We keep getting asked for a small glue robot by the electronics shops and college labs that buy from our catalogue. They dot and bead by hand now, and it shows. I want a benchtop three-axis dispensing robot that one person can teach from our handheld pendant (nine-pin plug) and then run by picking a program number and pressing start. It has to work over 300 x 300 mm with 95 mm of vertical stroke, 500 mm/s across and 200 mm/s up and down. It carries 10 kg of fixture and work, or a 5 kg tool on the vertical axis, and comes back to the same dot within 0.05 mm.

It takes a standard 30 cc syringe (25.4 mm barrel, Luer lock, 18 gauge tip, 1.27 mm). Air comes from the customer's own dispense controller, which we only trigger. Our fixtures bolt down with M4 on a 40 mm grid. Keep it inside 550 wide, 600 deep and 660 high, under 40 kg so two people can lift it, and on 230 V. The room is indoors, with drips and dropped screws. The tool must not fall when power goes, and no single stuck contact may defeat the emergency stop. These customers have no service people, so the electrics must swap out in ten minutes without touching the mechanics.

We'd sell about 300 a year. Parts and labour should stay under €3,000. Remember we're a small machine shop: no single tool over €5,000, and two people do all the assembly.

The designer's answer:

**What has to be moved**

Acceleration isn't specified, so I take 3 m/s², which reaches 500 mm/s in 42 mm. A 10 kg load on a table of about 1.5 kg then needs 11.5 × 3 = 35 N. The head is estimated at 4.7 kg; with a 5 kg tool it needs 29 N. The vertical axis lifts 49 N of tool besides its own slide.

**The work moves under a fixed bridge**

The alternative is fixed work under a travelling bridge. That bridge, with uprights, beam, head and tool, would weigh about 18.5 kg and need 56 N, and it needs driving on both sides so that it doesn't rack. A fixed bridge leaves 11.5 kg on one central drive, and the table needs no cable. The price is that a full-size fixture overhangs the base at the ends of travel.

The table is 190 x 145 mm, tapped M4 on the 40 mm grid. Larger fixtures overhang it and pass between uprights 446 mm apart.

**One belt stage, used twice**

X and Y share a stage: two miniature rails 58 mm apart, one long block on each, a 9 mm belt and a NEMA 23 stepper. A 16-tooth, 3 mm pulley moves 48 mm a turn, so 500 mm/s is 625 rpm. A 10 mm lead screw would need 3,000 rpm, where a stepper has little torque left.

I count on a third of the motor's 1.2 N m holding torque: 0.4 N m / 7.64 mm = 52 N, against 35 N needed. With 45 N in each belt run, the slack side keeps about 45 − 35 = 10 N at the end of travel, its worst place. At 6,400 pulses a turn one pulse is 0.0075 mm.

The steppers run open loop and home on slotted sensors. Servos would detect a lost step, but three of them weigh heavily on a €3,000 machine. Sharing the stage also means the same motor plates, idlers, belt clamps and rails on both axes.

**A vertical axis that stays up**

On the same belt pulley, a 5 kg tool would put 49 N × 7.64 mm = 0.37 N m on the shaft, more than a slim 0.32 N m brake holds. A 12 mm ball screw of 10 mm lead reduces that to 0.08 N m, so the brake has four times what it needs. It sits on the foot of the screw and closes without power, so with the power off it holds even if the motor's belt has broken.

At 200 mm/s the screw turns at 1,200 rpm. I count on 0.3 N m there, about 170 N of thrust after losses. Two springs roughly balance the bare slide.

A motor in line above the screw would bring the top to about 650 mm, nearly all the height allowed. I stand it behind the screw, with a 1:1 belt, and the cover ends at 599 mm. A pair of angular-contact bearings fixes the screw at the top; a small ball bearing steadies its foot.

Two bars carry the tool plate below the cover. The syringe sits in a ring, and its tip runs through a brass bush bored 1.30 mm for the 1.27 mm needle, so the needle's position doesn't depend on the plastic barrel. Other gauges get other bushes.

**A frame that takes every load**

The base frame is sand-cast A356, heat treated and milled. It carries the Y rails, the uprights' pads and the feet, so alignment comes from machined faces. The casting is roughly 3 litres, or 8 kg; in iron it would be over 21 kg and the robot would pass 40 kg. A die-casting die is far beyond the €5,000 tool limit, while a sand pattern should fit. The sloped control nose is cast for the same reason.

The steel shell over the frame is only a housing. It is notched at the sides so that the uprights bolt to bare frame pads, 1 mm clear of its walls.

**The bridge**

Uprights and beam are 6063 extrusions, whose dies should fit the tool limit too. The uprights are 22 x 110 mm and hollow; five cables rise inside the left one. Dowels at every joint set the bridge square, so two assemblers need no alignment rig.

The beam is 120 mm high. A 5 kg tool at the needle hangs 156 mm ahead of the rail seat. On rails 58 mm apart the tool alone puts about 49 × 156 / 58 = 132 N on each block, against a rating of 6.37 kN.

**Drips and dropped screws**

A fixed steel cover lies over the Y drive. The saddle reaches round under its edges and up to the table, and an upright strip on each side stops what rolls in. The X drive sits behind a front cover that leaves a 10 mm slot above and below it. The moving parts are sealed only by wipers and bearing shields.

**Electrics in a drawer**

Supply, three drivers and motion board stand on a sheet-steel tray that slides out backwards through a tunnel in the frame. Three drawer connectors mate as it goes home, so no cable has to be unplugged inside. Six screws hold the rear panel. The tray needs half a metre of room behind the robot.

The stop button has two closed contacts, each dropping its own relay; the relays are in series with the motor supply. Either contact also cuts the brake's current and the glue signal. The board checks for a welded relay before it allows a restart. Ordinary relays could hide a weld from it, so these must have force-guided contacts, where the one that the board reads can't close while the motor contact is welded; the model names only 10 A relays yet.

The Z leads go through a cable chain on top of the beam's rear cover. Its motor has a separate thin lead for each winding, so that at the chain's 20 mm radius none bends tighter than 6 diameters; the cable bought must be rated for that.

**Building it**

The Y drive goes on the bare frame first, then shell, saddle, cover and table. The nose is screwed on from inside, through the empty tunnel. Left upright, beam and right upright go on sideways over their dowels. The head is built on the bench and bolted to the X carriage; the tray comes in near the end. The ball nut is tightened only once the screw runs in its upper bearings, so it centres itself.

**Check against the brief**

- Stroke 300 x 300 x 95 mm: met. The needle goes from 96 to 1 mm above the table. The area is centred 17 mm ahead of the table's centre, so fixtures must be set forward. A full 300 mm fixture then overhangs the front by about 40 mm and the rear by about 30 mm.
- Speeds and payloads: thrust suffices on paper; to be tested with full loads, Z at 1,200 rpm above all.
- Return within 0.05 mm: to be tested, with a homing before each run. The beam's open section may also let the needle sink about 0.07 mm at mid-span under a 5 kg tool, so points are taught with the tool fitted.
- Size: met without a guard, at 490 wide, about 535 deep over stop button and inlet, and 599 high. With one it is missed in depth, since a full fixture sweeps 300 + 300 = 600 mm inside it; the buyer must allow more before release.
- Under 40 kg: estimated at 35 kg without a guard, to be weighed.
- Syringe (ring bored 25.7 mm for the 25.4 mm barrel), tip, M4 grid, pendant plug, program selector, start button, dispenser trigger and 230 V: met.
- Drips and dropped screws: to be tested; the slots above and below the X cover stay open, and need brush strips if anything gets in.
- Tool held without power: met by calculation, 0.08 against 0.32 N m.
- Emergency stop: two channels, but one stuck contact isn't yet ruled out. The resistor that charges the drivers bridges the first relay, so if the second welds it still feeds them after a stop. It needs a contact of its own, opened by the same stop contact as the first relay; then to be tested. X and Y have no brakes and coast, at worst into their rubber bumpers. Guarding is missed: nothing yet keeps a hand away from them, or from a needle that at low speed can press with up to 1.2 / 0.3 × 170 = 680 N. Before release the work needs a clear, interlocked guard that leaves the controls outside and lifts off for carrying, its door locked if X and Y prove to coast too long. Points are taught with it shut, to be tried on small dots; and as the table can be pushed while the door is open, the controller homes before every start. The guard's size, door, interlock and weight have still to be worked out, and the model doesn't have it.
- Electrics swapped in ten minutes: to be timed.
- €3,000: not costed; parts and labour are to be priced, and assembly timed for two people building 300 a year. Open-loop steppers, the shared stage and the low-cost tooling serve it.
- Tools under €5,000: not costed; dies and patterns need quotes, and the frame's pattern is the one to watch.

Two weak spots remain. The needle stands out only 4 mm below its bush, so taller components close to a dot are in the way; they need a longer tip, with Z's lower limit raised to suit. And a step lost in a collision goes unnoticed until the next homing, so the controller must also home after each run and report a shift.

design.py (build123d, millimetres) builds the pieces and their assembly, and ends with product, the parts list, where each made piece names the folder of its shop programs. Its other words: bodies: what moves as one, the first standing still; joins: how the copies of a body hold; joints: a tree, each at 0 in the pose drawn; stops: copies that meet at the end of a range; couples: gears, screws, belts and cables; springs: their two ends; cables: drawn only; order: each copy with the way it comes from, and how far; show: about six seconds of the product at work; beside: lies by the product; slings: cloth or cord fast to two bodies; in_place: wound, tied or threaded where it sits; carries: the load of its use; yearly: how many are made in a year; spec: the ratings, loads, sizes and flows of such a product; drives: what moves each axis; tools: tool points with their payload; unit: two parts of one bought reducer or screw. Part 1 of 4:

FILE: design.py
"""Benchtop three-axis glue dispensing robot, 300 x 300 x 95 mm, with a fixed bridge."""

import math
from collections import namedtuple
from functools import cache

from build123d import *


RIGHT, LEFT, BACK, FRONT, UP, DOWN = (1, 0, 0), (-1, 0, 0), (0, 1, 0), (0, -1, 0), (0, 0, 1), (0, 0, -1)
SIDES = (-1, 1)

# Stock and threads
THIN, SHEET, THICK = 1.21, 1.52, 1.9
PLATE_6, PLATE_8, PLATE_10, PLATE_13, PLATE_16 = 6.35, 7.94, 9.53, 12.7, 15.88
PITCH = {3: 0.5, 4: 0.7, 5: 0.8, 6: 1.0}
CLEARANCE = {3: 3.4, 4: 4.5, 5: 5.5, 6: 6.6}
COUNTERBORE = {3: 6.5, 4: 8, 6: 11}
CLINCH_HOLE = {3: 4.2, 4: 5.4}
DOWEL_L, DOWEL_DEPTH, DOWEL_FIT = {4: 10, 6: 16}, {4: 6, 6: 10}, 0.02
STUD_L, STUD_FLANGE = 10, 4.5  # weld stud M3, ISO 13918 PT
WASHER_T, LOCK_WASHER_T, LUG_T, NUT_T = 0.8, 0.5, 0.8, 3.2  # all M4
DRILL_POINT = 140
LEAD_IN = 0.4
DRAFT, CAST_FILLET = 1.5, 2

# Base: y = 0 is the front of the uprights
BASE_HALF, BASE_FRONT, BASE_REAR, BASE_TOP, BASE_EDGE = 223, -333, 146, 112, 20
SHELL_HALF = BASE_HALF - 1  # the uprights stand clear of the paint, on the frame's pads
FOOT_HEIGHT = 15
FLOOR = FOOT_HEIGHT + SHEET
DECK_TOP = BASE_TOP - SHEET
FRAME_FRONT, FRAME_REAR = BASE_FRONT + SHEET, BASE_REAR - SHEET
FRAME_HALF, PARTING, DECK_HALF, RIB_HALF = 218, 98, 62, 198
FRAME_STOCK, FACE_STOCK = 4, 2.5  # machining stock on the sides, and on top and bottom
BAYS = [(-360, -308, 190), (-294, -148, 208), (-138, 11, 208), (23, 124, 201)]  # front, rear, half width
TUNNEL_HALF, TUNNEL_TOP = 158, 68  # the control tray slides through it
PAD_FRONT, PAD_REAR, PAD_TOP, PAD_RUNOUT = 6, 100, 92, 10
SHELL_NOTCH, SHELL_PLAY, SHELL_SEAM = (3, 107), 0.2, 0.4
SHELL_WINDOW = 45.5
HARNESS_Y, HARNESS_LOW, HARNESS_HIGH, HARNESS_HOLE = 73, 60, 359, 22
LOOM_D, LEAD_D, BAND_T, BAND_W, CLIP_REACH = 12, 3, 1.2, 10, 8  # P-clips for the loom and for one lead

# Nose: origin at the middle of its lower rear edge
NOSE_HALF, NOSE_DEPTH, NOSE_HEIGHT, NOSE_KNEE, NOSE_SLOPE = 211, 46, 95.5, 39, 55
NOSE_CORNER, NOSE_EDGE, NOSE_CHIN, NOSE_CREASE = 18, 9, 5, 14
NOSE_WALL, BOSS_FILLET = 4, 1.5
RECESS_X, RECESS_Z, RECESS_DEPTH, RECESS_DRAFT = (28, 183), (12, 34), 8, 15
PORT_X, PORT_Z, JACK_PITCH = (65, 110), 22, 25  # DE-9, IEC 60807-3
PORT_SEAT = RECESS_DEPTH - NOSE_DEPTH + SHEET
PORT_PLATE_PLAY, PORT_WINDOW, PORT_STUD_X = 3.3, (32, 13.5, 2), (42.5, 87.5, 132.5, 170)
PORT_CUTOUT = [(-8.7, -5, 2.5), (8.7, -5, 2.5), (10.3, 5, 2.5), (-10.3, 5, 2.5)]
PANEL_Z = 70
CONTROL_X = {"lamp": -3.5, "purge": 21.5, "program": 51.5, "run": 83.5, "start": 113.5, "stop": 168}
CONTROL_HOLES = {"lamp": 6.2, "purge": 16.2, "start": 16.2, "stop": 22.3}  # IEC 60947-5-1
CONTROL_WINDOWS = {"program": (20, 27), "run": (14, 20)}
SNAP_WALL, SNAP_SEAT, CORNER_RELIEF = 2, 3.5, 2.4  # the wall is milled to size round these windows

# Uprights: origin at the foot of the inner front edge
UPRIGHT_T, UPRIGHT_W, UPRIGHT_L = 22, 110, 452
GROOVE_Y, GROOVE_W, GROOVE_DEPTH = (32, 78), 3, 1.5
VOIDS, VOID_WALL = [(4, 11), (26.5, 47.5), (62.5, 83.5), (99, 106)], 3.5
FOOT_SCREW_Y, FOOT_SCREW_Z, TOP_SCREW_Y, TOP_SCREW_V = (19, 91), (28, 86), (19, 55), 53
UPRIGHT_SINK = 8
FOOT_DOWEL_Z, TOP_DOWEL_Y, TOP_DOWEL_V = 57, 39.5, 51
CABLE_WINDOW, WINDOW_DEPTH = (20, 26), 5

# Belt stage of X and Y: x along the travel toward the motor, y across, z = 0 on the rails' seat
STAGE_HALF, TRAVEL, OVERTRAVEL = 223, 300, 4
RAIL_V, RAIL_LENGTH, RAIL_PITCH, RAIL_W, RAIL_H, RAIL_SINK = 29, 400, 40, 15, 10, 4.5  # miniature rail 15
BLOCK_TOP, BLOCK_HOLES = 16, 25
BED_TOP, BED_BACK, CHANNEL_HALF, CHANNEL_FLOOR = 1, -8, 14, -3
SEAT_V = (-RAIL_V - RAIL_W / 2 - 0.5, RAIL_V + RAIL_W / 2)  # the master rail lies against the second shoulder
PULLEY_U, PULLEY_HOLE = 189, 22
IDLER_SLOT = (-PULLEY_U - 13, -PULLEY_U + 13, -10, 10, 9)
MOTOR_POCKET = (PULLEY_U - 32, PULLEY_U + 32, -44, 44, 10)
TENSION_POCKET = (-245, -150, -34, 34, 10)
MOTOR_SIDE, MOTOR_LENGTH, MOTOR_BOLTS, MOTOR_PILOT, MOTOR_FLANGE = 56.4, 56, 47.14, 38.1, 5  # NEMA 23
PILOT_BORE = MOTOR_PILOT + 0.1
SHAFT, SHAFT_FLAT = 6.35, 2.7
MOTOR_PLUG = (-MOTOR_SIDE / 2 - 4, 13, -48)  # where the lead leaves it, along +y
MOTOR_PLATE = (57, 80, 6)
TEETH, BELT_PITCH, BELT_W = 16, 3, 9  # HTD 3M
BELT_BACK, BELT_LAND, BELT_TOOTH, BELT_SQUEEZE = 0.8, 0.38, 1.15, 0.2
PITCH_R = TEETH * BELT_PITCH / (2 * math.pi)
HUB_L, WHEEL_W, WHEEL_FLANGE, PULLEY_GAP = 7, 12.5, 18, 4
MOTOR_W = BED_BACK - PLATE_6
WHEEL_FOOT = MOTOR_W + PULLEY_GAP + HUB_L
CLAMP_HALF, CLAMP_BACK, CLAMP_FOOT, CLAMP_HEEL = 20, -3, -2.2, 14
CLAMP_FACE, CLAMP_COVER = PITCH_R - BELT_LAND, PITCH_R + BELT_BACK - BELT_SQUEEZE
TOOTH_GROOVE, TOOTH_DEPTH, TOOTH_END = 2, 1.2, 8.6
TENSION_SLIDE, TENSION_HALF, TENSION_V, JACK_DROP = (-12, 30), 25, 18, 8
TENSION_NOSE, NOSE_WIDE = -19.5, 12
LOCK_U, ANCHOR_U, PULL_U, ANCHOR_T = -173, -147, -217, 10  # X is pushed from behind the beam, Y pulled from the front
AXLE_FOOT, AXLE_COLLAR, AXLE_SHOULDER, AXLE_JOURNAL, CLIP_GROOVE, CLIP_W = 8.03, 11, 5.4, 4, 3.2, 0.65
END_BLOCK_T, END_SCREW_X, END_SCREW_Y, END_GRIP = 12, 41.5, 52, 18
CARRIAGE_HALF, CARRIAGE_T, CARRIAGE_GRIP = 42, 11, 6.5
BLOCK_HALF, SHOULDER_H, SHOULDER_PLAY = 16, 1, 0.5
BUMPER_W, SENSOR_V, SENSOR_HOLES, SENSOR_DROP, SENSOR_T = 21.5, 14.5, 19, 9.5, 6
FLAG_L, FLAG_W, FLAG_HOLES, FLAG_RELIEF = 15, 7, (8, 15), (9.5, 7)  # it trips before the bumper, and runs on into a hole as the bumper gives
BUMPER_L = STAGE_HALF - END_BLOCK_T - CARRIAGE_HALF - TRAVEL / 2 - OVERTRAVEL
SENSOR_U, SENSOR_PLUG = END_BLOCK_T + SENSOR_T / 2 - STAGE_HALF, 19
SENSOR_SLOT = (SENSOR_U - 3.5, SENSOR_U + 5.5, -SENSOR_V - 7.5, 7.5 - SENSOR_V, 4)  # passes the sensor's plug

# Y axis and table
Y_CENTRE, TABLE_Y = -103, -122.5
Y_SEAT = DECK_TOP - BED_TOP
Y_COVER_HALF, Y_COVER_TOP, Y_SKIRT, Y_COVER_SCREW = 66, 142, 16, 40
STRIP_X, STRIP_FOOT, STRIP_H, STRIP_SCREW, STRIP_SCREWS = 60, 14, 7, 51, (-160, 0, 160)
TABLE_W, TABLE_D, TABLE_TOP, TABLE_GRID = 190, 145, 156, 40
SADDLE_Z = Y_SEAT + BLOCK_TOP
SADDLE_HALF, SADDLE_WALL, SADDLE_CROWN, SADDLE_RECESS, SADDLE_LOW, SADDLE_FLOOR = 76, 8, 61, 47, -5.5, -0.5
SADDLE_TOP, SADDLE_ROUND = TABLE_TOP - PLATE_10 - SADDLE_Z, 3

# X axis
BEAM_Z, BEAM_HALF, BEAM_FRONT, SLOT_HALF, X_COVER_HALF, X_COVER_SCREW = 402, 60, 6, 51.5, 41.5, 24
X_SEAT, BEAM_REAR, BEAM_INSIDE, BEAM_LIP, REBATE = 36, 64, 47.5, 8, 13
REAR_COVER_SCREWS = (-180, 0, 180)
RIB_V, RIB_ROOT = (42.5, 50.5), 7  # the carriage reaches through the slots
HEAD_X = 4.5
CHAIN_Y, CHAIN_W, CHAIN_H, CHAIN_PITCH, CHAIN_WALL, CHAIN_CHEEK, CHAIN_PIN = 81, 22, 13, 15, 2, 3, 3.6
CHAIN_END, CHAIN_TAB, CHAIN_SCREWS = 23, 16, (4, 12)
CHAIN_NECK, WINDING_D = (6.6, 12.8), 3.2  # length and width of the tongue to which the leads are tied, and the lead of one Z motor winding
CHAIN_LOWER, CHAIN_CURVE, CHAIN_UPPER = 17, (24, 68, 112, 156), 5  # links in each run, and the slopes of those in the bend
CHAIN_R = sum(CHAIN_PITCH * math.sin(math.radians(slope)) for slope in CHAIN_CURVE) / 2
CHAIN_BEND = HEAD_X + CHAIN_END + CHAIN_UPPER * CHAIN_PITCH
CHAIN_START = CHAIN_BEND - CHAIN_LOWER * CHAIN_PITCH - CHAIN_END
CHAIN_LOW = BEAM_Z + BEAM_HALF + CHAIN_H / 2
CHAIN_HIGH = CHAIN_LOW + 2 * CHAIN_R
GROMMET_X = -201.5
COUPLER_U, COUPLER_HALF, COUPLER_SCREWS, COUPLER_EAR, COUPLER_AXIS = 120, 14, 18, 3, 8

# Head: x = 0 on the needle
Z_COVER_HALF, Z_COVER_FRONT, Z_COVER_BACK, Z_COVER_REAR, Z_COVER_BEND = 44, -84, -4, 67, 10
Z_COVER_FOOT, Z_COVER_STEP, Z_COVER_TOP, Z_COVER_SCREWS = 340, 500, 599, (365, 550)
Z_TRAVEL, Z_HOME, Z_OVERTRAVEL = 95, 13, (0.5, 1)  # home lies 13 up; overtravel below and above
BACK_REAR, BACK_FOOT, BACK_TOP, BACK_HALF = -6, 339, 544, 42.5
BACK_MID, BACK_FRONT = BACK_REAR - PLATE_10 / 2, BACK_REAR - PLATE_10
Z_SEAT, Z_RAIL_MID, Z_RAIL_LENGTH, Z_BLOCKS, Z_BLOCK_HOLES = -15, 442, 200, (459, 502), 20
HEAD_SCREW_X, HEAD_DOWEL_X = 24.5, 33
SCREW_Y, SCREW_D, SCREW_LEAD, NUT_D, NUT_PCD, NUT_FLANGE = -60, 12, 10, 24, 32, 10
Z_CENTRES, Z_PULLEY_GAP, Z_BUMPER_Y, Z_BUMPER_L, FOOT_BUMPER_Y = 90, 7, -37, 8, -35
BEARING_TOP, BEARING_D, BEARING_W, BEARING_LIP = BACK_TOP + PLATE_16, 22, 7, 18
BEARING_PROUD = 0.3  # so that the cap clamps the outer rings
BRACKET_HALF, BRACKET_Y, BRACKET_SLOT, LUG_X, LUG_Y, LUG_H = 41, (-63, 29), (30, -56), 31, (-30, -22), 10
FOOT_BLOCK_HALF, FOOT_BLOCK_FRONT, FOOT_BLOCK_T = 18, -12.5, 12
BEARING_SCREW_X, BEARING_DOWEL_X, FOOT_SCREW_X, FOOT_DOWEL_X = 20, 28, 6.5, 14
BRAKE_D, BRAKE_L, BRAKE_PCD, BRAKE_BORE, BRAKE_FLAT, BRAKE_PLUG, BRAKE_TURN = 39, 14, 33, 8, 3.5, 6, 120
SLIDE_HALF, SLIDE_TAIL, SLIDE_REAR = 27, (20, 18.5), Z_SEAT - BLOCK_TOP
SLIDE_RELIEF = (5, 1.5)  # height and depth of the step that passes the brake as the foot bumper gives
Z_RANGE = (Z_HOME - Z_TRAVEL - Z_OVERTRAVEL[0], Z_HOME + Z_OVERTRAVEL[1])  # the slide meets its bumper with the needle 0.5 above the table
SLIDE_Z = (BACK_FOOT + BUMPER_L - Z_RANGE[0], BACK_TOP - Z_BUMPER_L - Z_RANGE[1])
HOUSING_HALF, HOUSING_Z, HOUSING_FRONT, HOUSING_REAR = 29, (454, 513), -77.5, SLIDE_REAR - PLATE_10
BAR_Y, BAR_W, BAR_TOP, BAR_SCREWS = -66, 26, 496, (460, 486)
BAR_X = HOUSING_HALF + PLATE_8 / 2
TOOL_HALF, TOOL_Y, TOOL_FOOT, TOOL_HOLES = 42, (-92, -52), 314, (11, 26)
TOOL_TOP = TOOL_FOOT + PLATE_10
POST_Z, POST_D, POST_L, POST_THREAD = (350, 535), 6.35, 27, 7
POST_RELIEF, POST_NECK, POST_SLOT = (3, 1.5), (4, 9.5), (0.8, 1.5)  # diameter and width, and the slot's width and depth
POST_GROOVE = (BACK_FRONT - BAR_Y - BAR_W / 2) / 2
SPRING_D, SPRING_WIRE, SPRING_COILS, SPRING_L = 9, 0.8, 130, 180.6
Z_SENSOR_AT, Z_LEAD_Z, LEAD_NOTCH = (-26.5, -71), BACK_TOP - SENSOR_T / 2, (-35, 538)
SENSOR_LANE, BRAKE_LANE, CLIP_LANE, CLIP_Z = -36.8, -40, -39.5, (385, 490)
HOLDER_HALF, HOLDER_TIP, HOLDER_Z, HOLDER_KNEE, HOLDER_ROWS = 20, 16, (246, 367), 284, (268.5, 341, 353.5)
NEEDLE_Y, NEEDLE_TIP, BARREL_D, BARREL_TOP = -120, 239, 25.4, 382  # 30 cc barrel
RING_Z, RING_D, RING_TAIL, RING_NOSE = 328, 31, 9, 21
GUIDE_HALF, GUIDE_NOSE, GUIDE_BORE = 7, 10, 4
BUSH_D, BUSH_FLANGE, BUSH_CONE, BUSH_TIP = GUIDE_BORE - 0.03, (7, 2.5), 3, 2.4
NEEDLE_D, BUSH_BORE, BUSH_THROAT, BUSH_LAND = 1.27, 1.3, 2, 4  # 18 gauge, ISO 9626; each gauge has its own bush
HOLDER_FRONT = TOOL_Y[0] - PLATE_6

# Control tray and rear panel
TRAY_HALF, TRAY_FRONT, TRAY_TOP, TRAY_TAB, TONGUE_HALF, TONGUE_TIP = 155, -306, 24.5, 40, 25, BASE_FRONT - 17
DRAWER_X, DRAWER_Y, DRAWER_Z = {"panel": -116, "sensors": -59, "motors": 78}, -312, 44  # connectors that mate as the tray slides home
DRAWER_BODY, DRAWER_NOSE, DRAWER_SCREWS, DRAWER_BACK, DRAWER_SHROUD, DRAWER_ENGAGED = (40.4, 10.4), (37, 7), 48, 8, 16.5, 9
TRAY_FLANGES, FLANGE_TOP = [(-147, -30.5), (48, 108)], 54
TIE_W, TIE_T, TIE_LOOP, MOTOR_TIE_LOOP = 3.6, 1.2, (30, 3.6), (17, 5)
TIE_AT, MOTOR_TIE_AT = [(-1, y) for y in (-130, -15, 50)], [(39.5, y) for y in (-130, -235)]
SUPPLY_AT, DRIVER_X, DRIVER_HOLES, DRIVER_Y = (-95, -42), 108, 112, {"Y": 60, "X": -65, "Z": -190}
BOARD_AT, BOARD_SIZE, BOARD_HOLES, BOARD_T, STANDOFF_L = (-92, -220), (120, 130), (108, 118), 1.6, 6
BOARD_Z = TRAY_TOP - THIN + STANDOFF_L
HEADER_Y = -55  # of the two upright sockets on the board, in line with their drawer connectors
PLUGS = {  # the sockets along the board's right edge: their y, and the x at which their lead lies on the tray
    "supply": (46.5, -12.5), "fan": (33.5, -7.2), "dispenser": (24.5, -3.5), "Y power": (14.5, 0.3), "Y step": (2, 4),
    "X power": (-10.5, 7.7), "X step": (-23, 11.4), "Z power": (-35.5, 15.1), "Z step": (-48, 18.8),
}
MOTOR_LANES = {"Y": 34, "X": 39.5, "Z": 45}
INLET_X, INLET_Z, INLET_SCREWS = -110, 43, 40
SOCKET_X, FAN_X, REAR_Z = 62, 112, 46.5
TRAY_STUD, DRAWER_STUD, PANEL_STUD, SHELL_STUD, FLOOR_STUD = (-70, 100), (125, -290), (-50, REAR_Z), (-170, 42), (-180, -317)
RIB_Y = [(ahead[1] + behind[0]) / 2 for ahead, behind in zip(BAYS, BAYS[1:])]
FRAME_EARTH_POINTS = [(x, RIB_Y[0], TUNNEL_TOP) for x in (110, -115)]
KEY_HOLE, KEY_POINTS = 8, [(x, Y_CENTRE + LOCK_U) for x in (-TENSION_V, TENSION_V)]  # in the floor and the tray, under the Y belt's lock screws


# ---------------------------------------------------------------- features

Bore = namedtuple("Bore", "kind at way d depth through head sink")


def drilled(points, way, d, depth, through=True):
    return [Bore("drill", Vector(p), Vector(way), d, depth, through, 0, 0) for p in points]


def clear(points, way, thread, depth, sink=0):
    """Clearance holes for screws, counterbored by sink."""
    return [Bore("drill", Vector(p), Vector(way), CLEARANCE[thread], depth, True, COUNTERBORE[thread] if sink else 0, sink) for p in points]


def tapped(points, way, thread, depth, through=False):
    return [Bore("tap", Vector(p), Vector(way), thread, depth, through, 0, 0) for p in points]


def reamed(points, way, d, depth, through=False):
    return [Bore("ream", Vector(p), Vector(way), d, depth, through, 0, 0) for p in points]


def dowelled(points, way, d):
    """Blind holes in which dowels are pressed home."""
    return reamed(points, way, d - DOWEL_FIT, DOWEL_DEPTH[d])


def located(points, way, d, through=0):
    """Holes that slip over dowels: blind, or through this thickness."""
    return reamed(points, way, d + DOWEL_FIT, through or DOWEL_L[d] - DOWEL_DEPTH[d] + 1, bool(through))


def pilot(hole):
    """Diameter and depth of the drilled hole that a tap or reamer follows."""
    if hole.kind == "drill":
        return hole.d, hole.depth
    under, deeper = (PITCH[hole.d], 3 * PITCH[hole.d]) if hole.kind == "tap" else (0.2, 0.5)
    return round(hole.d - under, 1), hole.depth + (0 if hole.through else deeper)


def point(place, p):
    return (place * Pos(p)).position


def moved(place, holes):
    return [h._replace(at=point(place, h.at), way=point(place, h.way) - place.position) for h in holes]


def grid(xs, ys, zs):
    return [(x, y, z) for x in xs for y in ys for z in zs]


def both(size, middle=0):
    return (middle - size, middle + size)


def drill(*groups):
    """Cuts groups of holes in the part that is being built."""
    cutters = []
    for hole in (h for group in groups for h in group):
        d, depth = pilot(hole)
        side = [(hole.head / 2, 0), (hole.head / 2, hole.sink), (hole.d / 2, hole.sink)] if hole.sink else [(hole.d / 2, 0)]
        if hole.kind == "ream":
            side = [(hole.d / 2 + LEAD_IN, 0), (hole.d / 2, LEAD_IN)]
        side.append((hole.d / 2, hole.depth))
        side += [(0, depth)] if hole.through else [(d / 2, hole.depth), (d / 2, depth), (0, depth + d / 2 / math.tan(math.radians(DRILL_POINT / 2)))]
        section = Face(Wire.make_polygon([(r, 0, z) for r, z in [(0, 0), *side]]))
        cutters.append(Plane(hole.at, z_dir=hole.way).location * Solid.revolve(section, 360, Axis.Z))
    add(cutters, mode=Mode.SUBTRACT)


def rect(x0, x1, y0, y1, r=0):
    """An outline is a list of corners (x, y) or (x, y, radius)."""
    (x0, x1), (y0, y1) = sorted((x0, x1)), sorted((y0, y1))
    return [(x0, y0, r), (x1, y0, r), (x1, y1, r), (x0, y1, r)]


def symmetric(half):
    """The right half of an outline, from the bottom up, and its mirror image."""
    return half + [(-p[0], *p[1:]) for p in reversed(half)]


def sketch(plane, outline):
    with BuildSketch(plane) as shape:
        turn = sum(a[0] * b[1] - a[1] * b[0] for a, b in zip(outline, outline[1:] + outline[:1]))
        Polygon(*[p[:2] for p in outline][:: 1 if turn > 0 else -1], align=None)
        for x, y, r in (p for p in outline if len(p) > 2 and p[2]):
            fillet(shape.vertices().sort_by_distance((x, y, 0))[0], r)
    return shape.sketch


def prism(outline, start, end, plane=Plane.XY, mode=Mode.ADD, taper=0):
    """Extrudes an outline between two heights over a plane."""
    extrude(sketch(plane.offset(min(start, end)), outline), amount=abs(end - start), dir=plane.z_dir, taper=taper, mode=mode)


def pocket(outline, start, end, plane=Plane.XY):
    prism(outline, start, end, plane, Mode.SUBTRACT)


def disc(d, start, end, at=((0, 0),), mode=Mode.ADD):
    with Locations(*[(p[0], p[1], (start + end) / 2) for p in at]):
        Cylinder(d / 2, abs(end - start), mode=mode)


def bore(d, start, end, at=((0, 0),)):
    disc(d, start, end, at, Mode.SUBTRACT)


def turned(section, mode=Mode.ADD):
    """Revolves corners (r, z) about z."""
    revolve(sketch(Plane.XZ, section), Axis.Z, mode=mode)


def seat(d, mouth, floor):
    """A bore on z with a lead-in at its mouth."""
    turned([(0, mouth), (d / 2 + LEAD_IN, mouth), (d / 2, mouth + math.copysign(LEAD_IN, floor - mouth)), (d / 2, floor), (0, floor)], Mode.SUBTRACT)


def hexagon(across):
    return [(across / math.sqrt(3) * math.cos(k * math.pi / 3), across / math.sqrt(3) * math.sin(k * math.pi / 3)) for k in range(6)]


def folded(path, t, r):
    """The section of a sheet whose outside runs anticlockwise along path, with square bends of inside radius r."""
    inward = [Vector(a[1] - b[1], b[0] - a[0]).normalized() * t for a, b in zip(path, path[1:])]
    shifts = [inward[0], *(a + b for a, b in zip(inward, inward[1:])), inward[-1]]
    bends = [0, *[1] * (len(path) - 2), 0]
    outside = [(x, y, bend * (r + t)) for (x, y), bend in zip(path, bends)]
    inside = [(x + s.X, y + s.Y, bend * r) for (x, y), s, bend in zip(path, shifts, bends)]
    return outside + inside[::-1]


# ---------------------------------------------------------------- belt stage of X and Y

Y_STAGE = Plane((0, Y_CENTRE, Y_SEAT), x_dir=BACK, z_dir=UP).location
X_STAGE = Plane((0, X_SEAT, BEAM_Z), x_dir=LEFT, z_dir=FRONT).location
END_U = STAGE_HALF - END_BLOCK_T / 2
RAIL_POINTS = [(RAIL_PITCH * (k + 0.5) - RAIL_LENGTH / 2, v, 0) for v in both(RAIL_V) for k in range(RAIL_LENGTH // RAIL_PITCH)]
MOTOR_POINTS = grid(both(MOTOR_BOLTS / 2), both(MOTOR_BOLTS / 2), [PLATE_6])
PLATE_POINTS = grid(both(17), both(33), [PLATE_6])


def bed_holes(end_screw, anchor, back):
    """The holes of a stage in its bed, whose rear face lies at back."""
    return {
        "rails": tapped(RAIL_POINTS, DOWN, 3, -back, True),
        "motor plate": tapped([(PULLEY_U + u, v, 0) for u, v, _ in PLATE_POINTS], DOWN, 4, -BED_BACK, True),
        "tension slide": tapped(grid([LOCK_U], both(TENSION_V), [0]), DOWN, 4, -BED_BACK, True),
        "anchor": tapped(grid([anchor], both(TENSION_V), [0]), DOWN, 4, -BED_BACK, True),
        "end blocks": tapped(grid(both(END_U), both(end_screw), [BED_TOP]), DOWN, 4, BED_TOP - back, True),
    }


MOTOR_PLATE_OUTLINE = rect(*both(MOTOR_PLATE[0] / 2), *both(MOTOR_PLATE[1] / 2), MOTOR_PLATE[2])
MOTOR_PLATE_HOLES = {"motor": tapped(MOTOR_POINTS, DOWN, 4, PLATE_6, True), "bed": clear(PLATE_POINTS, DOWN, 4, PLATE_6)}


def make_motor_plate():
    with BuildPart() as plate:
        prism(MOTOR_PLATE_OUTLINE, 0, PLATE_6)
        seat(PILOT_BORE, 0, PLATE_6)
        drill(*MOTOR_PLATE_HOLES.values())
    return plate.part


TENSION_SIDE = [(TENSION_NOSE, NOSE_WIDE / 2, 1), (TENSION_SLIDE[0], NOSE_WIDE / 2, 5.5), (TENSION_SLIDE[0], TENSION_HALF, 4), (TENSION_SLIDE[1], TENSION_HALF, 4)]
TENSION_OUTLINE = TENSION_SIDE + [(u, -v, r) for u, v, r in reversed(TENSION_SIDE)]
TENSION_SLOTS = [rect(*both(5.5, LOCK_U + PULLEY_U), *both(2.25, v), 2.2) for v in both(TENSION_V)]
TENSION_HOLES = {"axle": reamed([(0, 0, 0)], DOWN, 8, PLATE_13, True), "pull screw": tapped([(TENSION_NOSE, 0, -JACK_DROP)], RIGHT, 4, 10.5)}


def make_tension_slide():
    with BuildPart() as slide:
        prism(TENSION_OUTLINE, -PLATE_13, 0)
        for slot in TENSION_SLOTS:
            pocket(slot, -PLATE_13, 0)
        drill(*TENSION_HOLES.values())
    return slide.part


ANCHOR_OUTLINE = rect(*both(ANCHOR_T / 2), *both(TENSION_HALF), 2)
ANCHOR_HOLES = {
    "bed": clear(grid([0], both(TENSION_V), [0]), DOWN, 4, PLATE_13),
    "jack screw": tapped([(ANCHOR_T / 2, 0, -JACK_DROP)], LEFT, 4, ANCHOR_T, True),
}


def make_tension_anchor():
    with BuildPart() as anchor:
        prism(ANCHOR_OUTLINE, -PLATE_13, 0)
        drill(*ANCHOR_HOLES.values())
    return anchor.part


PULL_HOLES = {"bed": ANCHOR_HOLES["bed"], "pull screw": clear([(-ANCHOR_T / 2, 0, -JACK_DROP)], RIGHT, 4, ANCHOR_T)}


def make_pull_anchor():
    with BuildPart() as anchor:
        prism(ANCHOR_OUTLINE, -PLATE_13, 0)
        drill(*PULL_HOLES.values())
    return anchor.part


AXLE_END, AXLE_STEP = BED_BACK - 12, WHEEL_FOOT - 1
AXLE_CLIP = WHEEL_FOOT + WHEEL_W
AXLE_TIP = AXLE_CLIP + 2.2


def make_idler_axle():
    foot, journal = AXLE_FOOT / 2, AXLE_JOURNAL / 2
    with BuildPart() as axle:
        turned([
            (0, AXLE_END), (foot - LEAD_IN, AXLE_END), (foot, AXLE_END + LEAD_IN), (foot, BED_BACK), (AXLE_COLLAR / 2, BED_BACK),
            (AXLE_COLLAR / 2, AXLE_STEP), (AXLE_SHOULDER / 2, AXLE_STEP), (AXLE_SHOULDER / 2, WHEEL_FOOT), (journal, WHEEL_FOOT),
            (journal, AXLE_TIP - LEAD_IN), (journal - LEAD_IN, AXLE_TIP), (0, AXLE_TIP),
        ])
        turned(rect(CLIP_GROOVE / 2, journal, AXLE_CLIP, AXLE_CLIP + CLIP_W), Mode.SUBTRACT)  # DIN 6799 groove
    return axle.part


CLAMP_OUTLINE = rect(*both(CLAMP_HALF), CLAMP_FOOT, BLOCK_TOP, 0.5)
CLAMP_SCREWS = [(u, 11.5) for u in (-15, -5, 5, 15)]
CLAMP_MOUNT = [(u, 1.5) for u in both(10)]
TOOTH_U = range(2 - CLAMP_HALF, CLAMP_HALF, BELT_PITCH)
BELT_BLOCK_HOLES = {
    "cover": tapped([(u, w, CLAMP_FACE) for u, w in CLAMP_SCREWS], DOWN, 3, CLAMP_FACE - CLAMP_BACK, True),
    "carriage": tapped([(u, BLOCK_TOP, v) for u, v in CLAMP_MOUNT], FRONT, 3, 7),
}


def make_belt_block():  # toothed face up
    with BuildPart() as block:
        prism(CLAMP_OUTLINE, CLAMP_BACK, CLAMP_COVER)
        pocket(rect(*both(CLAMP_HALF), CLAMP_FOOT, CLAMP_HEEL), CLAMP_FACE, CLAMP_COVER)
        for u in TOOTH_U:
            pocket(rect(*both(TOOTH_GROOVE / 2, u), CLAMP_FOOT - 2, TOOTH_END, 0.95), CLAMP_FACE - TOOTH_DEPTH, CLAMP_FACE)
        drill(*BELT_BLOCK_HOLES.values())
    return block.part


def make_belt_cover():
    with BuildPart() as cover:
        prism(rect(*both(CLAMP_HALF), CLAMP_FOOT, BLOCK_TOP - 0.4, 1), 0, THICK)
        bore(CLEARANCE[3], 0, THICK, CLAMP_SCREWS)
    return cover.part


def end_block_holes(foot, top, fixing, cover):
    """z as in the stage; the face toward the carriage is -x."""
    return {
        "bed": clear(grid([0], both(fixing), [top]), DOWN, 4, top - foot, top - BED_TOP - END_GRIP),
        "cover": tapped(grid([0], both(cover), [top]), DOWN, 3, 8),
        "bumper": tapped([(-END_BLOCK_T / 2, 0, BUMPER_W)], RIGHT, 4, 7.5),
        "sensor": tapped(grid([-END_BLOCK_T / 2], both(SENSOR_HOLES / 2, SENSOR_V), [BUMPER_W - SENSOR_DROP]), RIGHT, 3, 7),
        "flag": drilled([(-END_BLOCK_T / 2, SENSOR_V, BUMPER_W)], RIGHT, *FLAG_RELIEF, False),
    }


X_END = (BED_TOP, X_SEAT - BEAM_FRONT - THICK)
Y_END = (BASE_TOP - Y_SEAT, Y_COVER_TOP - THIN - Y_SEAT)
X_END_OUTLINE = rect(*both(END_BLOCK_T / 2), *both(BEAM_INSIDE - 0.5), 0.5)
Y_END_HALF, Y_END_CHAMFER = Y_COVER_HALF - THIN - 0.4, 1
Y_END_OUTLINE = rect(*both(END_BLOCK_T / 2), *both(Y_END_HALF), 0.5)
X_END_HOLES = end_block_holes(*X_END, END_SCREW_X, X_COVER_SCREW)
Y_END_HOLES = end_block_holes(*Y_END, END_SCREW_Y, Y_COVER_SCREW)


def make_x_end_block():
    with BuildPart() as block:
        prism(X_END_OUTLINE, *X_END)
        drill(*X_END_HOLES.values())
    return block.part


def make_y_end_block():
    with BuildPart() as block:
        prism(Y_END_OUTLINE, *Y_END)
        crown = symmetric([(Y_END_HALF, 0), (Y_END_HALF, Y_END[1] - Y_END_CHAMFER), (Y_END_HALF - Y_END_CHAMFER, Y_END[1])])
        prism(crown, *both(END_BLOCK_T), Plane.YZ, Mode.INTERSECT)  # room for the cover's bends
        drill(*Y_END_HOLES.values())
    return block.part


BLOCK_POINTS = [p for v in both(RAIL_V) for p in grid(both(BLOCK_HOLES / 2), both(BLOCK_HOLES / 2, v), [CARRIAGE_T])]
CARRIER_HOLES = {
    "guide blocks": clear(BLOCK_POINTS, DOWN, 3, CARRIAGE_T, CARRIAGE_T - CARRIAGE_GRIP),
    "belt block": clear([(u, v, CARRIAGE_T) for u, v in CLAMP_MOUNT], DOWN, 3, CARRIAGE_T, CARRIAGE_T - CARRIAGE_GRIP),
    "flag": tapped([(-CARRIAGE_HALF, -SENSOR_V - s, BUMPER_W - BLOCK_TOP) for s in FLAG_HOLES], RIGHT, 3, 7),
}
SADDLE_SCREW_V, SADDLE_SCREW_U = SADDLE_HALF - SADDLE_WALL / 2, 33
SADDLE_HOLES = {
    **CARRIER_HOLES,
    "table": tapped(grid(both(SADDLE_SCREW_U), both(SADDLE_SCREW_V), [SADDLE_TOP]), DOWN, 4, 9),
    "dowels": dowelled(grid([0], both(SADDLE_SCREW_V), [SADDLE_TOP]), DOWN, 4),
}


def make_saddle():
    inner = SADDLE_HALF - SADDLE_WALL
    section = symmetric([
        (SADDLE_RECESS, 0), (SADDLE_RECESS, SADDLE_LOW), (SADDLE_HALF, SADDLE_LOW, SADDLE_ROUND), (SADDLE_HALF, SADDLE_TOP), (inner, SADDLE_TOP),
        (inner, SADDLE_FLOOR), (SADDLE_CROWN, SADDLE_FLOOR), (SADDLE_CROWN, CARRIAGE_T),
    ])
    with BuildPart() as saddle:
        prism(section, *both(CARRIAGE_HALF), Plane.YZ)
        drill(*SADDLE_HOLES.values())
    return saddle.part


RIB_TOP, RIB_MID = X_SEAT - BACK_REAR - BLOCK_TOP, sum(RIB_V) / 2
X_CARRIAGE_HOLES = {
    **CARRIER_HOLES,
    "guide blocks": clear([(u, v, RIB_TOP) for u, v, _ in BLOCK_POINTS], DOWN, 3, RIB_TOP, RIB_TOP - CARRIAGE_GRIP),
    "head": tapped(grid(both(HEAD_SCREW_X), both(RIB_MID), [RIB_TOP]), DOWN, 4, 12),
    "dowels": dowelled([(s * HEAD_DOWEL_X, s * RIB_MID, RIB_TOP) for s in SIDES], DOWN, 4),
}
BLOCK_SEAT_V = (-RAIL_V - BLOCK_HALF - SHOULDER_PLAY, RAIL_V + BLOCK_HALF)  # the master block lies against the second shoulder


def make_x_carriage():
    section = symmetric([(RIB_MID, -SHOULDER_H), (RIB_MID, RIB_ROOT), (RIB_V[1], RIB_ROOT), (RIB_V[1], RIB_TOP), (RIB_V[0], RIB_TOP), (RIB_V[0], CARRIAGE_T)])
    with BuildPart() as carriage:
        prism(section, *both(CARRIAGE_HALF), Plane.YZ)
        pocket(rect(*both(CARRIAGE_HALF), *BLOCK_SEAT_V), -SHOULDER_H, 0)
        drill(*X_CARRIAGE_HOLES.values())
    return carriage.part


def make_flag():
    with BuildPart() as flag:
        prism(folded([(-THIN / 2, FLAG_L), (-THIN / 2, 0), (19, 0)], THIN, THIN), *both(FLAG_W / 2), Plane.XZ)
        bore(CLEARANCE[3], 0, THIN, [(x, 0) for x in FLAG_HOLES])
    return flag.part


# ---------------------------------------------------------------- base

def drafted(x0, x1, y0, y1, r, z, mode=Mode.ADD):
    """A block or a window of the frame casting, from its size at the parting to the height z."""
    height = abs(z - PARTING)
    grown = height * math.tan(math.radians(DRAFT)) if mode == Mode.SUBTRACT else 0
    wide, narrow = (z, PARTING) if grown else (PARTING, z)
    plane = Plane(((x0 + x1) / 2, (y0 + y1) / 2, wide), x_dir=RIGHT, z_dir=UP if narrow > wide else DOWN)
    prism(rect(*both(abs(x1 - x0) / 2 + grown), *both((y1 - y0) / 2 + grown), r + grown), 0, height, plane, mode, DRAFT)


CLAMP_LUGS = grid(both(198), (-265, -20), [PARTING - 10]) + grid(both(191), [100], [PARTING - 10])  # for milling


@cache
def frame_casting():
    """Two side walls, four cross ribs and the Y bed, with their machining stock."""
    front, rear, foot, top = FRAME_FRONT - FRAME_STOCK, FRAME_REAR + FRAME_STOCK, FLOOR - FACE_STOCK, DECK_TOP + FACE_STOCK
    with BuildPart() as casting:
        drafted(*both(FRAME_HALF), front, rear - 10, 6, foot)
        drafted(*both(BASE_HALF + FRAME_STOCK), PAD_FRONT, rear, 4, foot)
        drafted(*both(RIB_HALF), front, rear, 4, top)
        for y0, y1, half in BAYS:
            drafted(*both(half), y0, y1, 8, foot, Mode.SUBTRACT)
            for side in SIDES:
                drafted(side * DECK_HALF, side * 2 * RIB_HALF, y0, y1, 8, top, Mode.SUBTRACT)
        for y0, y1, _ in BAYS[1:]:  # fillets between the deck and the ribs
            lean = 10 * math.tan(math.radians(DRAFT))
            prism(rect(y0 - 1, y1 + 1, PARTING - 5, PARTING), *both(DECK_HALF), Plane.YZ)
            pocket([(y0 - lean, PARTING - 10), (y1 + lean, PARTING - 10), (y1, PARTING, 3), (y0, PARTING, 3)], *both(DECK_HALF), Plane.YZ)
        drafted(*both(42), BAYS[0][0], BAYS[1][0] + 20, 8, foot, Mode.SUBTRACT)  # room for the tensioner
        for x, y, z in CLAMP_LUGS:
            drafted(x - math.copysign(10, x), math.copysign(FRAME_HALF - 2, x), *both(11, y), 6, z)
        corners = [(s * FRAME_HALF, PAD_FRONT, TUNNEL_TOP) for s in SIDES] + [(x + math.copysign(10, x), y, z) for x, y, z in CLAMP_LUGS]
        fillet([min(casting.edges(), key=lambda e: e.distance_to(corner)) for corner in corners], CAST_FILLET)
        pocket(symmetric([(TUNNEL_HALF + 1, foot), (TUNNEL_HALF - 1, TUNNEL_TOP, 10)]), -rear, -front, Plane.XZ)
    return casting.part


FOOT_POINTS = grid(both(170), (-301, 132), [FLOOR])
PLATE_SCREW_POINTS = grid(both(192), (-143, 17), [FLOOR])
BULKHEAD_POINTS = grid(both(199), [FRAME_FRONT], (35, 75))
REAR_POINTS = grid(both(190), [FRAME_REAR], (35, 85)) + grid(both(65), [FRAME_REAR], [85])
SHELL_SEAT, SHELL_SCREW_Y, SHELL_SCREW_Z = SHELL_HALF - SHEET - SHELL_PLAY, 134, (35, 75)
STRIP_POINTS = [(x, Y_CENTRE + y, DECK_TOP) for x in both(STRIP_SCREW) for y in STRIP_SCREWS]
Y_BED_HOLES = {name: moved(Y_STAGE, holes) for name, holes in bed_holes(END_SCREW_Y, PULL_U, PARTING - Y_SEAT).items()}
FRAME_HOLES = {
    **Y_BED_HOLES,
    "side strips": tapped(STRIP_POINTS, DOWN, 3, DECK_TOP - PARTING, True),
    "clamping": clear(CLAMP_LUGS, UP, 6, 10),
    "feet": tapped(FOOT_POINTS, UP, 5, 12),
    "bottom plate": tapped(PLATE_SCREW_POINTS, UP, 3, 8),
    "bulkhead": tapped(BULKHEAD_POINTS, BACK, 4, 10),
    "rear panel": tapped(REAR_POINTS, FRONT, 4, 10),
    "shell": [h for s in SIDES for h in tapped(grid([s * SHELL_SEAT], [SHELL_SCREW_Y], SHELL_SCREW_Z), (-s, 0, 0), 4, 10)],
    "uprights": [h for s in SIDES for h in tapped(grid([s * BASE_HALF], FOOT_SCREW_Y, FOOT_SCREW_Z), (-s, 0, 0), 6, 13)],
    "dowels": [h for s in SIDES for h in dowelled(grid([s * BASE_HALF], FOOT_SCREW_Y, [FOOT_DOWEL_Z]), (-s, 0, 0), 6)],
    "earth": tapped(FRAME_EARTH_POINTS, UP, 4, 9),
    "loom clips": tapped(grid([LOOM_D / 2 + CLIP_REACH], RIB_Y[1:], [TUNNEL_TOP]), UP, 4, 9),
    "harness": drilled([(-BASE_HALF, HARNESS_Y, HARNESS_LOW)], RIGHT, HARNESS_HOLE, 22),
}


PAD_STEPS = [rect(s * (FRAME_HALF + 0.5), s * (BASE_HALF + 22), PAD_FRONT - 20, BASE_REAR + 20, PAD_RUNOUT) for s in SIDES]  # room for the shell's shoulder
SHELL_SEATS = [rect(s * SHELL_SEAT, s * (BASE_HALF + 22), PAD_REAR - 5, BASE_REAR + 20, PAD_RUNOUT) for s in SIDES]
Y_RAIL_SEAT = rect(FRAME_FRONT - Y_CENTRE - 20, FRAME_REAR - Y_CENTRE + 20, *SEAT_V, 10)
BELT_CHANNEL = rect(*both(PULLEY_U + CHANNEL_HALF), *both(CHANNEL_HALF), 10)


def make_base_frame():
    with BuildPart() as frame:
        add(frame_casting())
        prism(rect(*both(BASE_HALF), FRAME_FRONT, FRAME_REAR), FLOOR, DECK_TOP, mode=Mode.INTERSECT)
        for step, shell_seat in zip(PAD_STEPS, SHELL_SEATS):
            pocket(step, PAD_TOP, DECK_TOP)
            pocket(shell_seat, FLOOR, DECK_TOP)
        bed = Plane(Y_STAGE)
        pocket(Y_RAIL_SEAT, 0, BED_TOP, bed)
        pocket(BELT_CHANNEL, CHANNEL_FLOOR, 0, bed)
        for outline in (IDLER_SLOT, SENSOR_SLOT):
            pocket(rect(*outline), BED_BACK, 0, bed)
        for outline in (MOTOR_POCKET, TENSION_POCKET):
            pocket(rect(*outline), -Y_SEAT, BED_BACK, bed)
        with Locations(Y_STAGE):
            bore(PULLEY_HOLE, BED_BACK, 0, [(PULLEY_U, 0)])
        drill(*FRAME_HOLES.values())
    return frame.part


def make_shell():
    section = folded(symmetric([(SHELL_HALF, FLOOR + SHELL_SEAM), (SHELL_HALF, BASE_TOP)]), SHEET, BASE_EDGE - SHEET)
    with BuildPart() as shell:
        prism(section, -BASE_REAR, -BASE_FRONT, Plane.XZ)
        pocket(rect(*both(SHELL_WINDOW), *both(STAGE_HALF - END_BLOCK_T, Y_CENTRE), 4), DECK_TOP, BASE_TOP)
        pocket(rect(*SHELL_NOTCH, 0, PAD_TOP + 0.5), *both(BASE_HALF), Plane.YZ)
        bore(CLEARANCE[3], DECK_TOP, BASE_TOP, STRIP_POINTS)
        bore(CLEARANCE[4], DECK_TOP, BASE_TOP, [tuple(h.at) for h in FRAME_HOLES["end blocks"]])
        drill(clear(grid([SHELL_HALF], [SHELL_SCREW_Y], SHELL_SCREW_Z), LEFT, 5, 2 * SHELL_HALF))
    return shell.part


def shell_opening(gap):
    return symmetric([(SHELL_HALF - SHEET - gap, FLOOR + gap), (SHELL_HALF - SHEET - gap, DECK_TOP - gap, BASE_EDGE - SHEET - gap)])


NOSE_BOSSES = grid(both(138), [0], (6.5, 47)) + grid(both(45), [0], [6.5])  # all in line with the tunnel
NOSE_DOWELS = grid(both(165), [0], [6.5])
TONGUE_SLOT = rect(*both(TONGUE_HALF + 1), *both(1.5, TRAY_TOP - THIN / 2), 0.5)  # steers and holds the tray's front
WINDOW_SILL = [(-128, 56), (-22, 56), (-22, 36), (22, 36), (22, 56), (128, 56), (128, 70), (146, 70), (146, 40), (191, 40)]
BULKHEAD_WINDOW = [(x, z, 4) for x, z in WINDOW_SILL + [(WINDOW_SILL[end][0], 100) for end in (-1, 0)]]  # the nose's wiring comes out through it
DRAWER_CUTOUTS = [rect(*both(DRAWER_BODY[0] / 2 + 0.3, x), *both(DRAWER_BODY[1] / 2 + 0.3, DRAWER_Z), 0.5) for x in DRAWER_X.values()]
DRAWER_POINTS = [(x, DRAWER_Z) for middle in DRAWER_X.values() for x in both(DRAWER_SCREWS / 2, middle)]


def make_bulkhead():  # drawn flat, seen from the front
    with BuildPart() as bulkhead:
        prism(shell_opening(0), 0, SHEET)
        for window in (BULKHEAD_WINDOW, TONGUE_SLOT, *DRAWER_CUTOUTS):
            pocket(window, 0, SHEET)
        bore(CLEARANCE[4], 0, SHEET, [(x, z) for x, _, z in BULKHEAD_POINTS] + [(x, z + FOOT_HEIGHT) for x, _, z in NOSE_BOSSES])
        bore(4.2, 0, SHEET, [(x, z + FOOT_HEIGHT) for x, _, z in NOSE_DOWELS])
        bore(CLEARANCE[3], 0, SHEET, DRAWER_POINTS)
        bore(4, 0, SHEET, [SHELL_STUD])
    return bulkhead.part


def make_bottom_plate():
    with BuildPart() as plate:
        with BuildSketch():
            with Locations((0, (BASE_FRONT + BASE_REAR) / 2)):
                RectangleRounded(2 * SHELL_HALF, BASE_REAR - BASE_FRONT, 1)
            with Locations(*[(x, -221) for x in both(182)]), GridLocations(0, 12, 1, 10):
                SlotOverall(28, 4, mode=Mode.SUBTRACT)  # air inlets beside the tray
        extrude(amount=SHEET)
        bore(CLEARANCE[5], 0, SHEET, FOOT_POINTS)
        bore(CLEARANCE[3], 0, SHEET, PLATE_SCREW_POINTS)
        bore(KEY_HOLE, 0, SHEET, KEY_POINTS)
        bore(4, 0, SHEET, [FLOOR_STUD])
    return plate.part


TRAY_SCREWS = [(x, TRAY_TOP + 10) for x in both(25)]
FAN_POINTS = grid(both(16), both(16), [0])


def make_rear_panel():  # drawn flat, seen from the front
    with BuildPart() as panel:
        prism(shell_opening(0.3), 0, SHEET)
        bore(CLEARANCE[4], 0, SHEET, [(x, z) for x, _, z in REAR_POINTS] + TRAY_SCREWS)
        pocket(rect(*both(23.75, INLET_X), *both(13.75, INLET_Z), 2), 0, SHEET)  # IEC 60320 C14 inlet with switch and fuse
        bore(CLEARANCE[3], 0, SHEET, [(INLET_X, z) for z in both(INLET_SCREWS / 2, INLET_Z)])
        bore(4, 0, SHEET, [PANEL_STUD])
        pocket([(SOCKET_X + x, REAR_Z + y, r) for x, y, r in PORT_CUTOUT], 0, SHEET)
        bore(3.2, 0, SHEET, [(x, REAR_Z) for x in both(JACK_PITCH / 2, SOCKET_X)])
        bore(CLEARANCE[3], 0, SHEET, [(FAN_X + x, REAR_Z + y) for x, y, _ in FAN_POINTS])
        with BuildSketch():
            for row, length in ((-12, 22), (-6, 33), (0, 36), (6, 33), (12, 22)):
                with Locations((FAN_X, REAR_Z + row)):
                    SlotOverall(length, 4)
        extrude(amount=SHEET, mode=Mode.SUBTRACT)
    return panel.part


SUPPLY_POINTS = grid(both(25, SUPPLY_AT[0]), both(75, SUPPLY_AT[1]), [TRAY_TOP - THIN])
DRIVER_POINTS = [(DRIVER_X, y, TRAY_TOP - THIN) for middle in DRIVER_Y.values() for y in both(DRIVER_HOLES / 2, middle)]
BOARD_FIXINGS = grid(both(BOARD_HOLES[0] / 2), both(BOARD_HOLES[1] / 2), [0])
BOARD_POINTS = [(BOARD_AT[0] + x, BOARD_AT[1] + y, TRAY_TOP - THIN) for x, y, _ in BOARD_FIXINGS]
TIE_SLOTS = [
    rect(*both(TIE_T, x), *both(TIE_W / 2 + 0.7, y), 0.5)
    for places, (width, _) in ((TIE_AT, TIE_LOOP), (MOTOR_TIE_AT, MOTOR_TIE_LOOP)) for middle, y in places for x in both((width + TIE_T) / 2, middle)
]

def make_control_tray():
    under, rear = TRAY_TOP - THIN, FRAME_REAR - 6
    with BuildPart() as tray:
        prism(folded([(TRAY_HALF, FLOOR), (TRAY_HALF, TRAY_TOP), (-TRAY_HALF, TRAY_TOP), (-TRAY_HALF, FLOOR)], THIN, THIN), -rear, -TRAY_FRONT, Plane.XZ)
        prism(folded([(rear, under), (FRAME_REAR, under), (FRAME_REAR, TRAY_TOP + 17)], THIN, THIN), *both(TRAY_TAB), Plane.YZ)
        for span in TRAY_FLANGES:
            prism(folded([(DRAWER_Y, FLANGE_TOP), (DRAWER_Y, under), (TRAY_FRONT, under)], THIN, THIN), *span, Plane.YZ)
        prism(symmetric([(TONGUE_HALF - 5, TONGUE_TIP, 2), (TONGUE_HALF, TONGUE_TIP + 5, 2), (TONGUE_HALF, TRAY_FRONT)]), under, TRAY_TOP)
        for cutout in DRAWER_CUTOUTS:
            pocket(cutout, -DRAWER_Y - THIN, -DRAWER_Y, Plane.XZ)
        for slot in TIE_SLOTS:
            pocket(slot, under, TRAY_TOP)
        bore(KEY_HOLE, under, TRAY_TOP, KEY_POINTS)
        bore(CLEARANCE[4], under, TRAY_TOP, SUPPLY_POINTS)
        bore(CLINCH_HOLE[3], under, TRAY_TOP, DRIVER_POINTS + BOARD_POINTS)
        bore(4, under, TRAY_TOP, [TRAY_STUD, DRAWER_STUD])
        drill(clear([(x, DRAWER_Y, z) for x, z in DRAWER_POINTS], BACK, 3, THIN))
        drill(drilled([(x, FRAME_REAR, z) for x, z in TRAY_SCREWS], FRONT, CLINCH_HOLE[4], THIN))
    return tray.part


def make_motion_board():
    with BuildPart() as board:
        prism(rect(*both(BOARD_SIZE[0] / 2), *both(BOARD_SIZE[1] / 2)), 0, BOARD_T)
        bore(3.2, 0, BOARD_T, BOARD_FIXINGS)
    return board.part


SLOPE = math.radians(NOSE_SLOPE)
PANEL = Plane((0, (PANEL_Z - NOSE_KNEE) / math.tan(SLOPE) - NOSE_DEPTH, PANEL_Z), x_dir=RIGHT, z_dir=(0, -math.sin(SLOPE), math.cos(SLOPE)))
NOSE_FACE = Plane((0, -NOSE_DEPTH, 0), x_dir=UP, z_dir=BACK)  # its x is the height, its y the width
PORT_PAD = PORT_SEAT + NOSE_WALL
NOSE_HOLES = {
    "bosses": tapped(NOSE_BOSSES, FRONT, 4, 10),
    "dowels": dowelled(NOSE_DOWELS, FRONT, 4),
    "port plate": drilled(grid(PORT_STUD_X, [PORT_PAD], [PORT_Z]), FRONT, STUD_FLANGE + 0.5, NOSE_WALL),
}
PORT_WINDOWS = [rect(*both(PORT_WINDOW[0] / 2, x), *both(PORT_WINDOW[1] / 2, PORT_Z), PORT_WINDOW[2]) for x in PORT_X]


def control_window(name, grown=0, r=0):
    width, height = CONTROL_WINDOWS[name]
    return rect(*both(width / 2 + grown, CONTROL_X[name]), *both(height / 2 + grown), r)


def nose_body(inset):
    """The nose's outside, or the room in it at inset from the outside, from the parting forward."""
    front, knee = inset - NOSE_DEPTH, NOSE_KNEE - inset * math.tan((math.pi / 2 - SLOPE) / 2)
    side = [(FACE_STOCK, -1), (FACE_STOCK, knee + (FACE_STOCK - front) * math.tan(SLOPE)), (front, knee, NOSE_CREASE - inset), (front, -1)]
    with BuildPart() as body:
        outline = symmetric([(NOSE_HALF - inset, inset), (NOSE_HALF - inset, NOSE_HEIGHT - inset, NOSE_CORNER - inset)])
        prism(outline, -FACE_STOCK, NOSE_DEPTH + 1, Plane.XZ, taper=DRAFT)
        prism(side, *both(BASE_HALF), Plane.YZ, Mode.INTERSECT)
        face = [f for f in body.faces() if f.normal_at().Y < -0.5]
        rim = [e for f in face for e in f.edges() if abs(e.center().X) > 1 or e.center().Z > PANEL_Z]
        fillet(rim, NOSE_EDGE - inset)
        sole = body.faces().sort_by(Axis.Z)[0]
        fillet([e for e in sole.edges() if e.center().Y < 0], NOSE_CHIN - inset / 2)
    return body.part


@cache
def nose_room():
    """The hollow behind the panel, less the ports' pad and the screw bosses."""
    with BuildPart() as room:
        add(nose_body(NOSE_WALL))
        pad = rect(-5, RECESS_Z[1] + 5, RECESS_X[0] - 5, RECESS_X[1] + 5, 6)
        prism(pad, 0, NOSE_DEPTH + PORT_PAD, NOSE_FACE, Mode.SUBTRACT, RECESS_DRAFT)
        fillet(room.edges(Select.NEW), CAST_FILLET)
        for x, _, z in NOSE_BOSSES + NOSE_DOWELS:
            with Locations(Plane((x, FACE_STOCK, z), x_dir=DOWN, z_dir=FRONT)):
                Cone(6, 8.5, NOSE_DEPTH + FACE_STOCK, align=(Align.CENTER, Align.CENTER, Align.MIN), mode=Mode.SUBTRACT)
            fillet([e for e in room.edges(Select.NEW) if e.center().Y < 0], BOSS_FILLET)
    return room.part


@cache
def nose_skin():
    with BuildPart() as skin:
        add(nose_body(0))
        prism(rect(*RECESS_Z, *RECESS_X, 3.5), 0, NOSE_DEPTH + PORT_SEAT, NOSE_FACE, Mode.SUBTRACT, RECESS_DRAFT)
        fillet(skin.edges(Select.LAST).filter_by_position(Axis.Y, *both(0.01, PORT_SEAT)), 0.6)
    return skin.part


def make_nose():
    with BuildPart() as nose:
        add(nose_skin())
        add(nose_room(), mode=Mode.SUBTRACT)
        split(bisect_by=Plane.XZ, keep=Keep.TOP)
        for window in PORT_WINDOWS:
            pocket(window, -PORT_PAD, -PORT_SEAT, Plane.XZ)
        for name in CONTROL_WINDOWS:
            pocket(control_window(name, SNAP_SEAT, 5), -NOSE_WALL - 1, -SNAP_WALL, PANEL)
            pocket(control_window(name), -SNAP_WALL, 1, PANEL)
        with Locations(PANEL):
            for name in CONTROL_WINDOWS:
                bore(CORNER_RELIEF, -SNAP_WALL, 1, control_window(name))  # under the bezel, for the body's square corners
            for name, d in CONTROL_HOLES.items():
                bore(d, -NOSE_WALL - 1, 1, [(CONTROL_X[name], 0)])
        drill(*NOSE_HOLES.values())
    return nose.part


def make_port_plate():  # drawn flat, seen from the front; the floor of the nose's recess is this separate sheet
    (left, right), (low, high) = RECESS_X, RECESS_Z
    with BuildPart() as plate:
        prism(rect(left + PORT_PLATE_PLAY, right - PORT_PLATE_PLAY, low + PORT_PLATE_PLAY, high - PORT_PLATE_PLAY, 1), 0, SHEET)
        for port in PORT_X:
            pocket([(port + x, PORT_Z + z, r) for x, z, r in PORT_CUTOUT], 0, SHEET)
            bore(3.2, 0, SHEET, [(x, PORT_Z) for x in both(JACK_PITCH / 2, port)])
    return plate.part


# ---------------------------------------------------------------- Y housing and table

def make_y_cover():
    with BuildPart() as cover:
        prism(folded([(Y_COVER_HALF, -Y_SKIRT), (Y_COVER_HALF, 0), (-Y_COVER_HALF, 0), (-Y_COVER_HALF, -Y_SKIRT)], THIN, THIN), *both(STAGE_HALF), Plane.XZ)
        bore(CLEARANCE[3], -THIN, 0, grid(both(Y_COVER_SCREW), both(END_U), [0]))
    return cover.part


def make_y_side_strip():
    with BuildPart() as strip:
        prism(folded([(-STRIP_FOOT, 0), (0, 0), (0, STRIP_H)], THIN, THIN), *both(STAGE_HALF - END_BLOCK_T - 0.3), Plane.XZ)
        bore(CLEARANCE[3], 0, THIN, [(STRIP_SCREW - STRIP_X, y) for y in STRIP_SCREWS])
    return strip.part


TABLE_OUTLINE = rect(*both(TABLE_W / 2), *both(TABLE_D / 2), 2)
TABLE_HOLES = {
    "fixture grid": tapped([(TABLE_GRID * (i - 2), TABLE_GRID * (k - 1.5), PLATE_10) for i in range(5) for k in range(4)], DOWN, 4, PLATE_10, True),
    "saddle": clear(grid(both(SADDLE_SCREW_V), both(SADDLE_SCREW_U), [PLATE_10]), DOWN, 4, PLATE_10, 4.5),
    "dowels": located(grid(both(SADDLE_SCREW_V), [0], [0]), UP, 4),
}


def make_table():
    with BuildPart() as table:
        prism(TABLE_OUTLINE, 0, PLATE_10)
        drill(*TABLE_HOLES.values())
    return table.part


# ---------------------------------------------------------------- bridge

GROOVE_CORNERS = [(0, GROOVE_W / 2), (GROOVE_DEPTH, GROOVE_W / 2), (GROOVE_DEPTH, -GROOVE_W / 2), (0, -GROOVE_W / 2)]
UPRIGHT_SECTION = rect(0, UPRIGHT_T, 0, UPRIGHT_W, 1.5) + [(x, middle + y, 0.4) for middle in GROOVE_Y[::-1] for x, y in GROOVE_CORNERS]
UPRIGHT_VOIDS = [rect(VOID_WALL, UPRIGHT_T - VOID_WALL, *span, 1.5) for span in VOIDS]
UPRIGHT_POINTS = grid([UPRIGHT_T], FOOT_SCREW_Y, FOOT_SCREW_Z) + grid([UPRIGHT_T], TOP_SCREW_Y, both(TOP_SCREW_V, BEAM_Z))
UPRIGHT_HOLES = {
    "frame and beam": clear([(x, y, z - FOOT_HEIGHT) for x, y, z in UPRIGHT_POINTS], LEFT, 6, UPRIGHT_T, UPRIGHT_SINK),
    "the frame's dowels": located(grid([0], FOOT_SCREW_Y, [FOOT_DOWEL_Z - FOOT_HEIGHT]), RIGHT, 6),
    "the beam's dowels": located(grid([0], [TOP_DOWEL_Y], both(TOP_DOWEL_V, BEAM_Z - FOOT_HEIGHT)), RIGHT, 6, VOID_WALL),
}
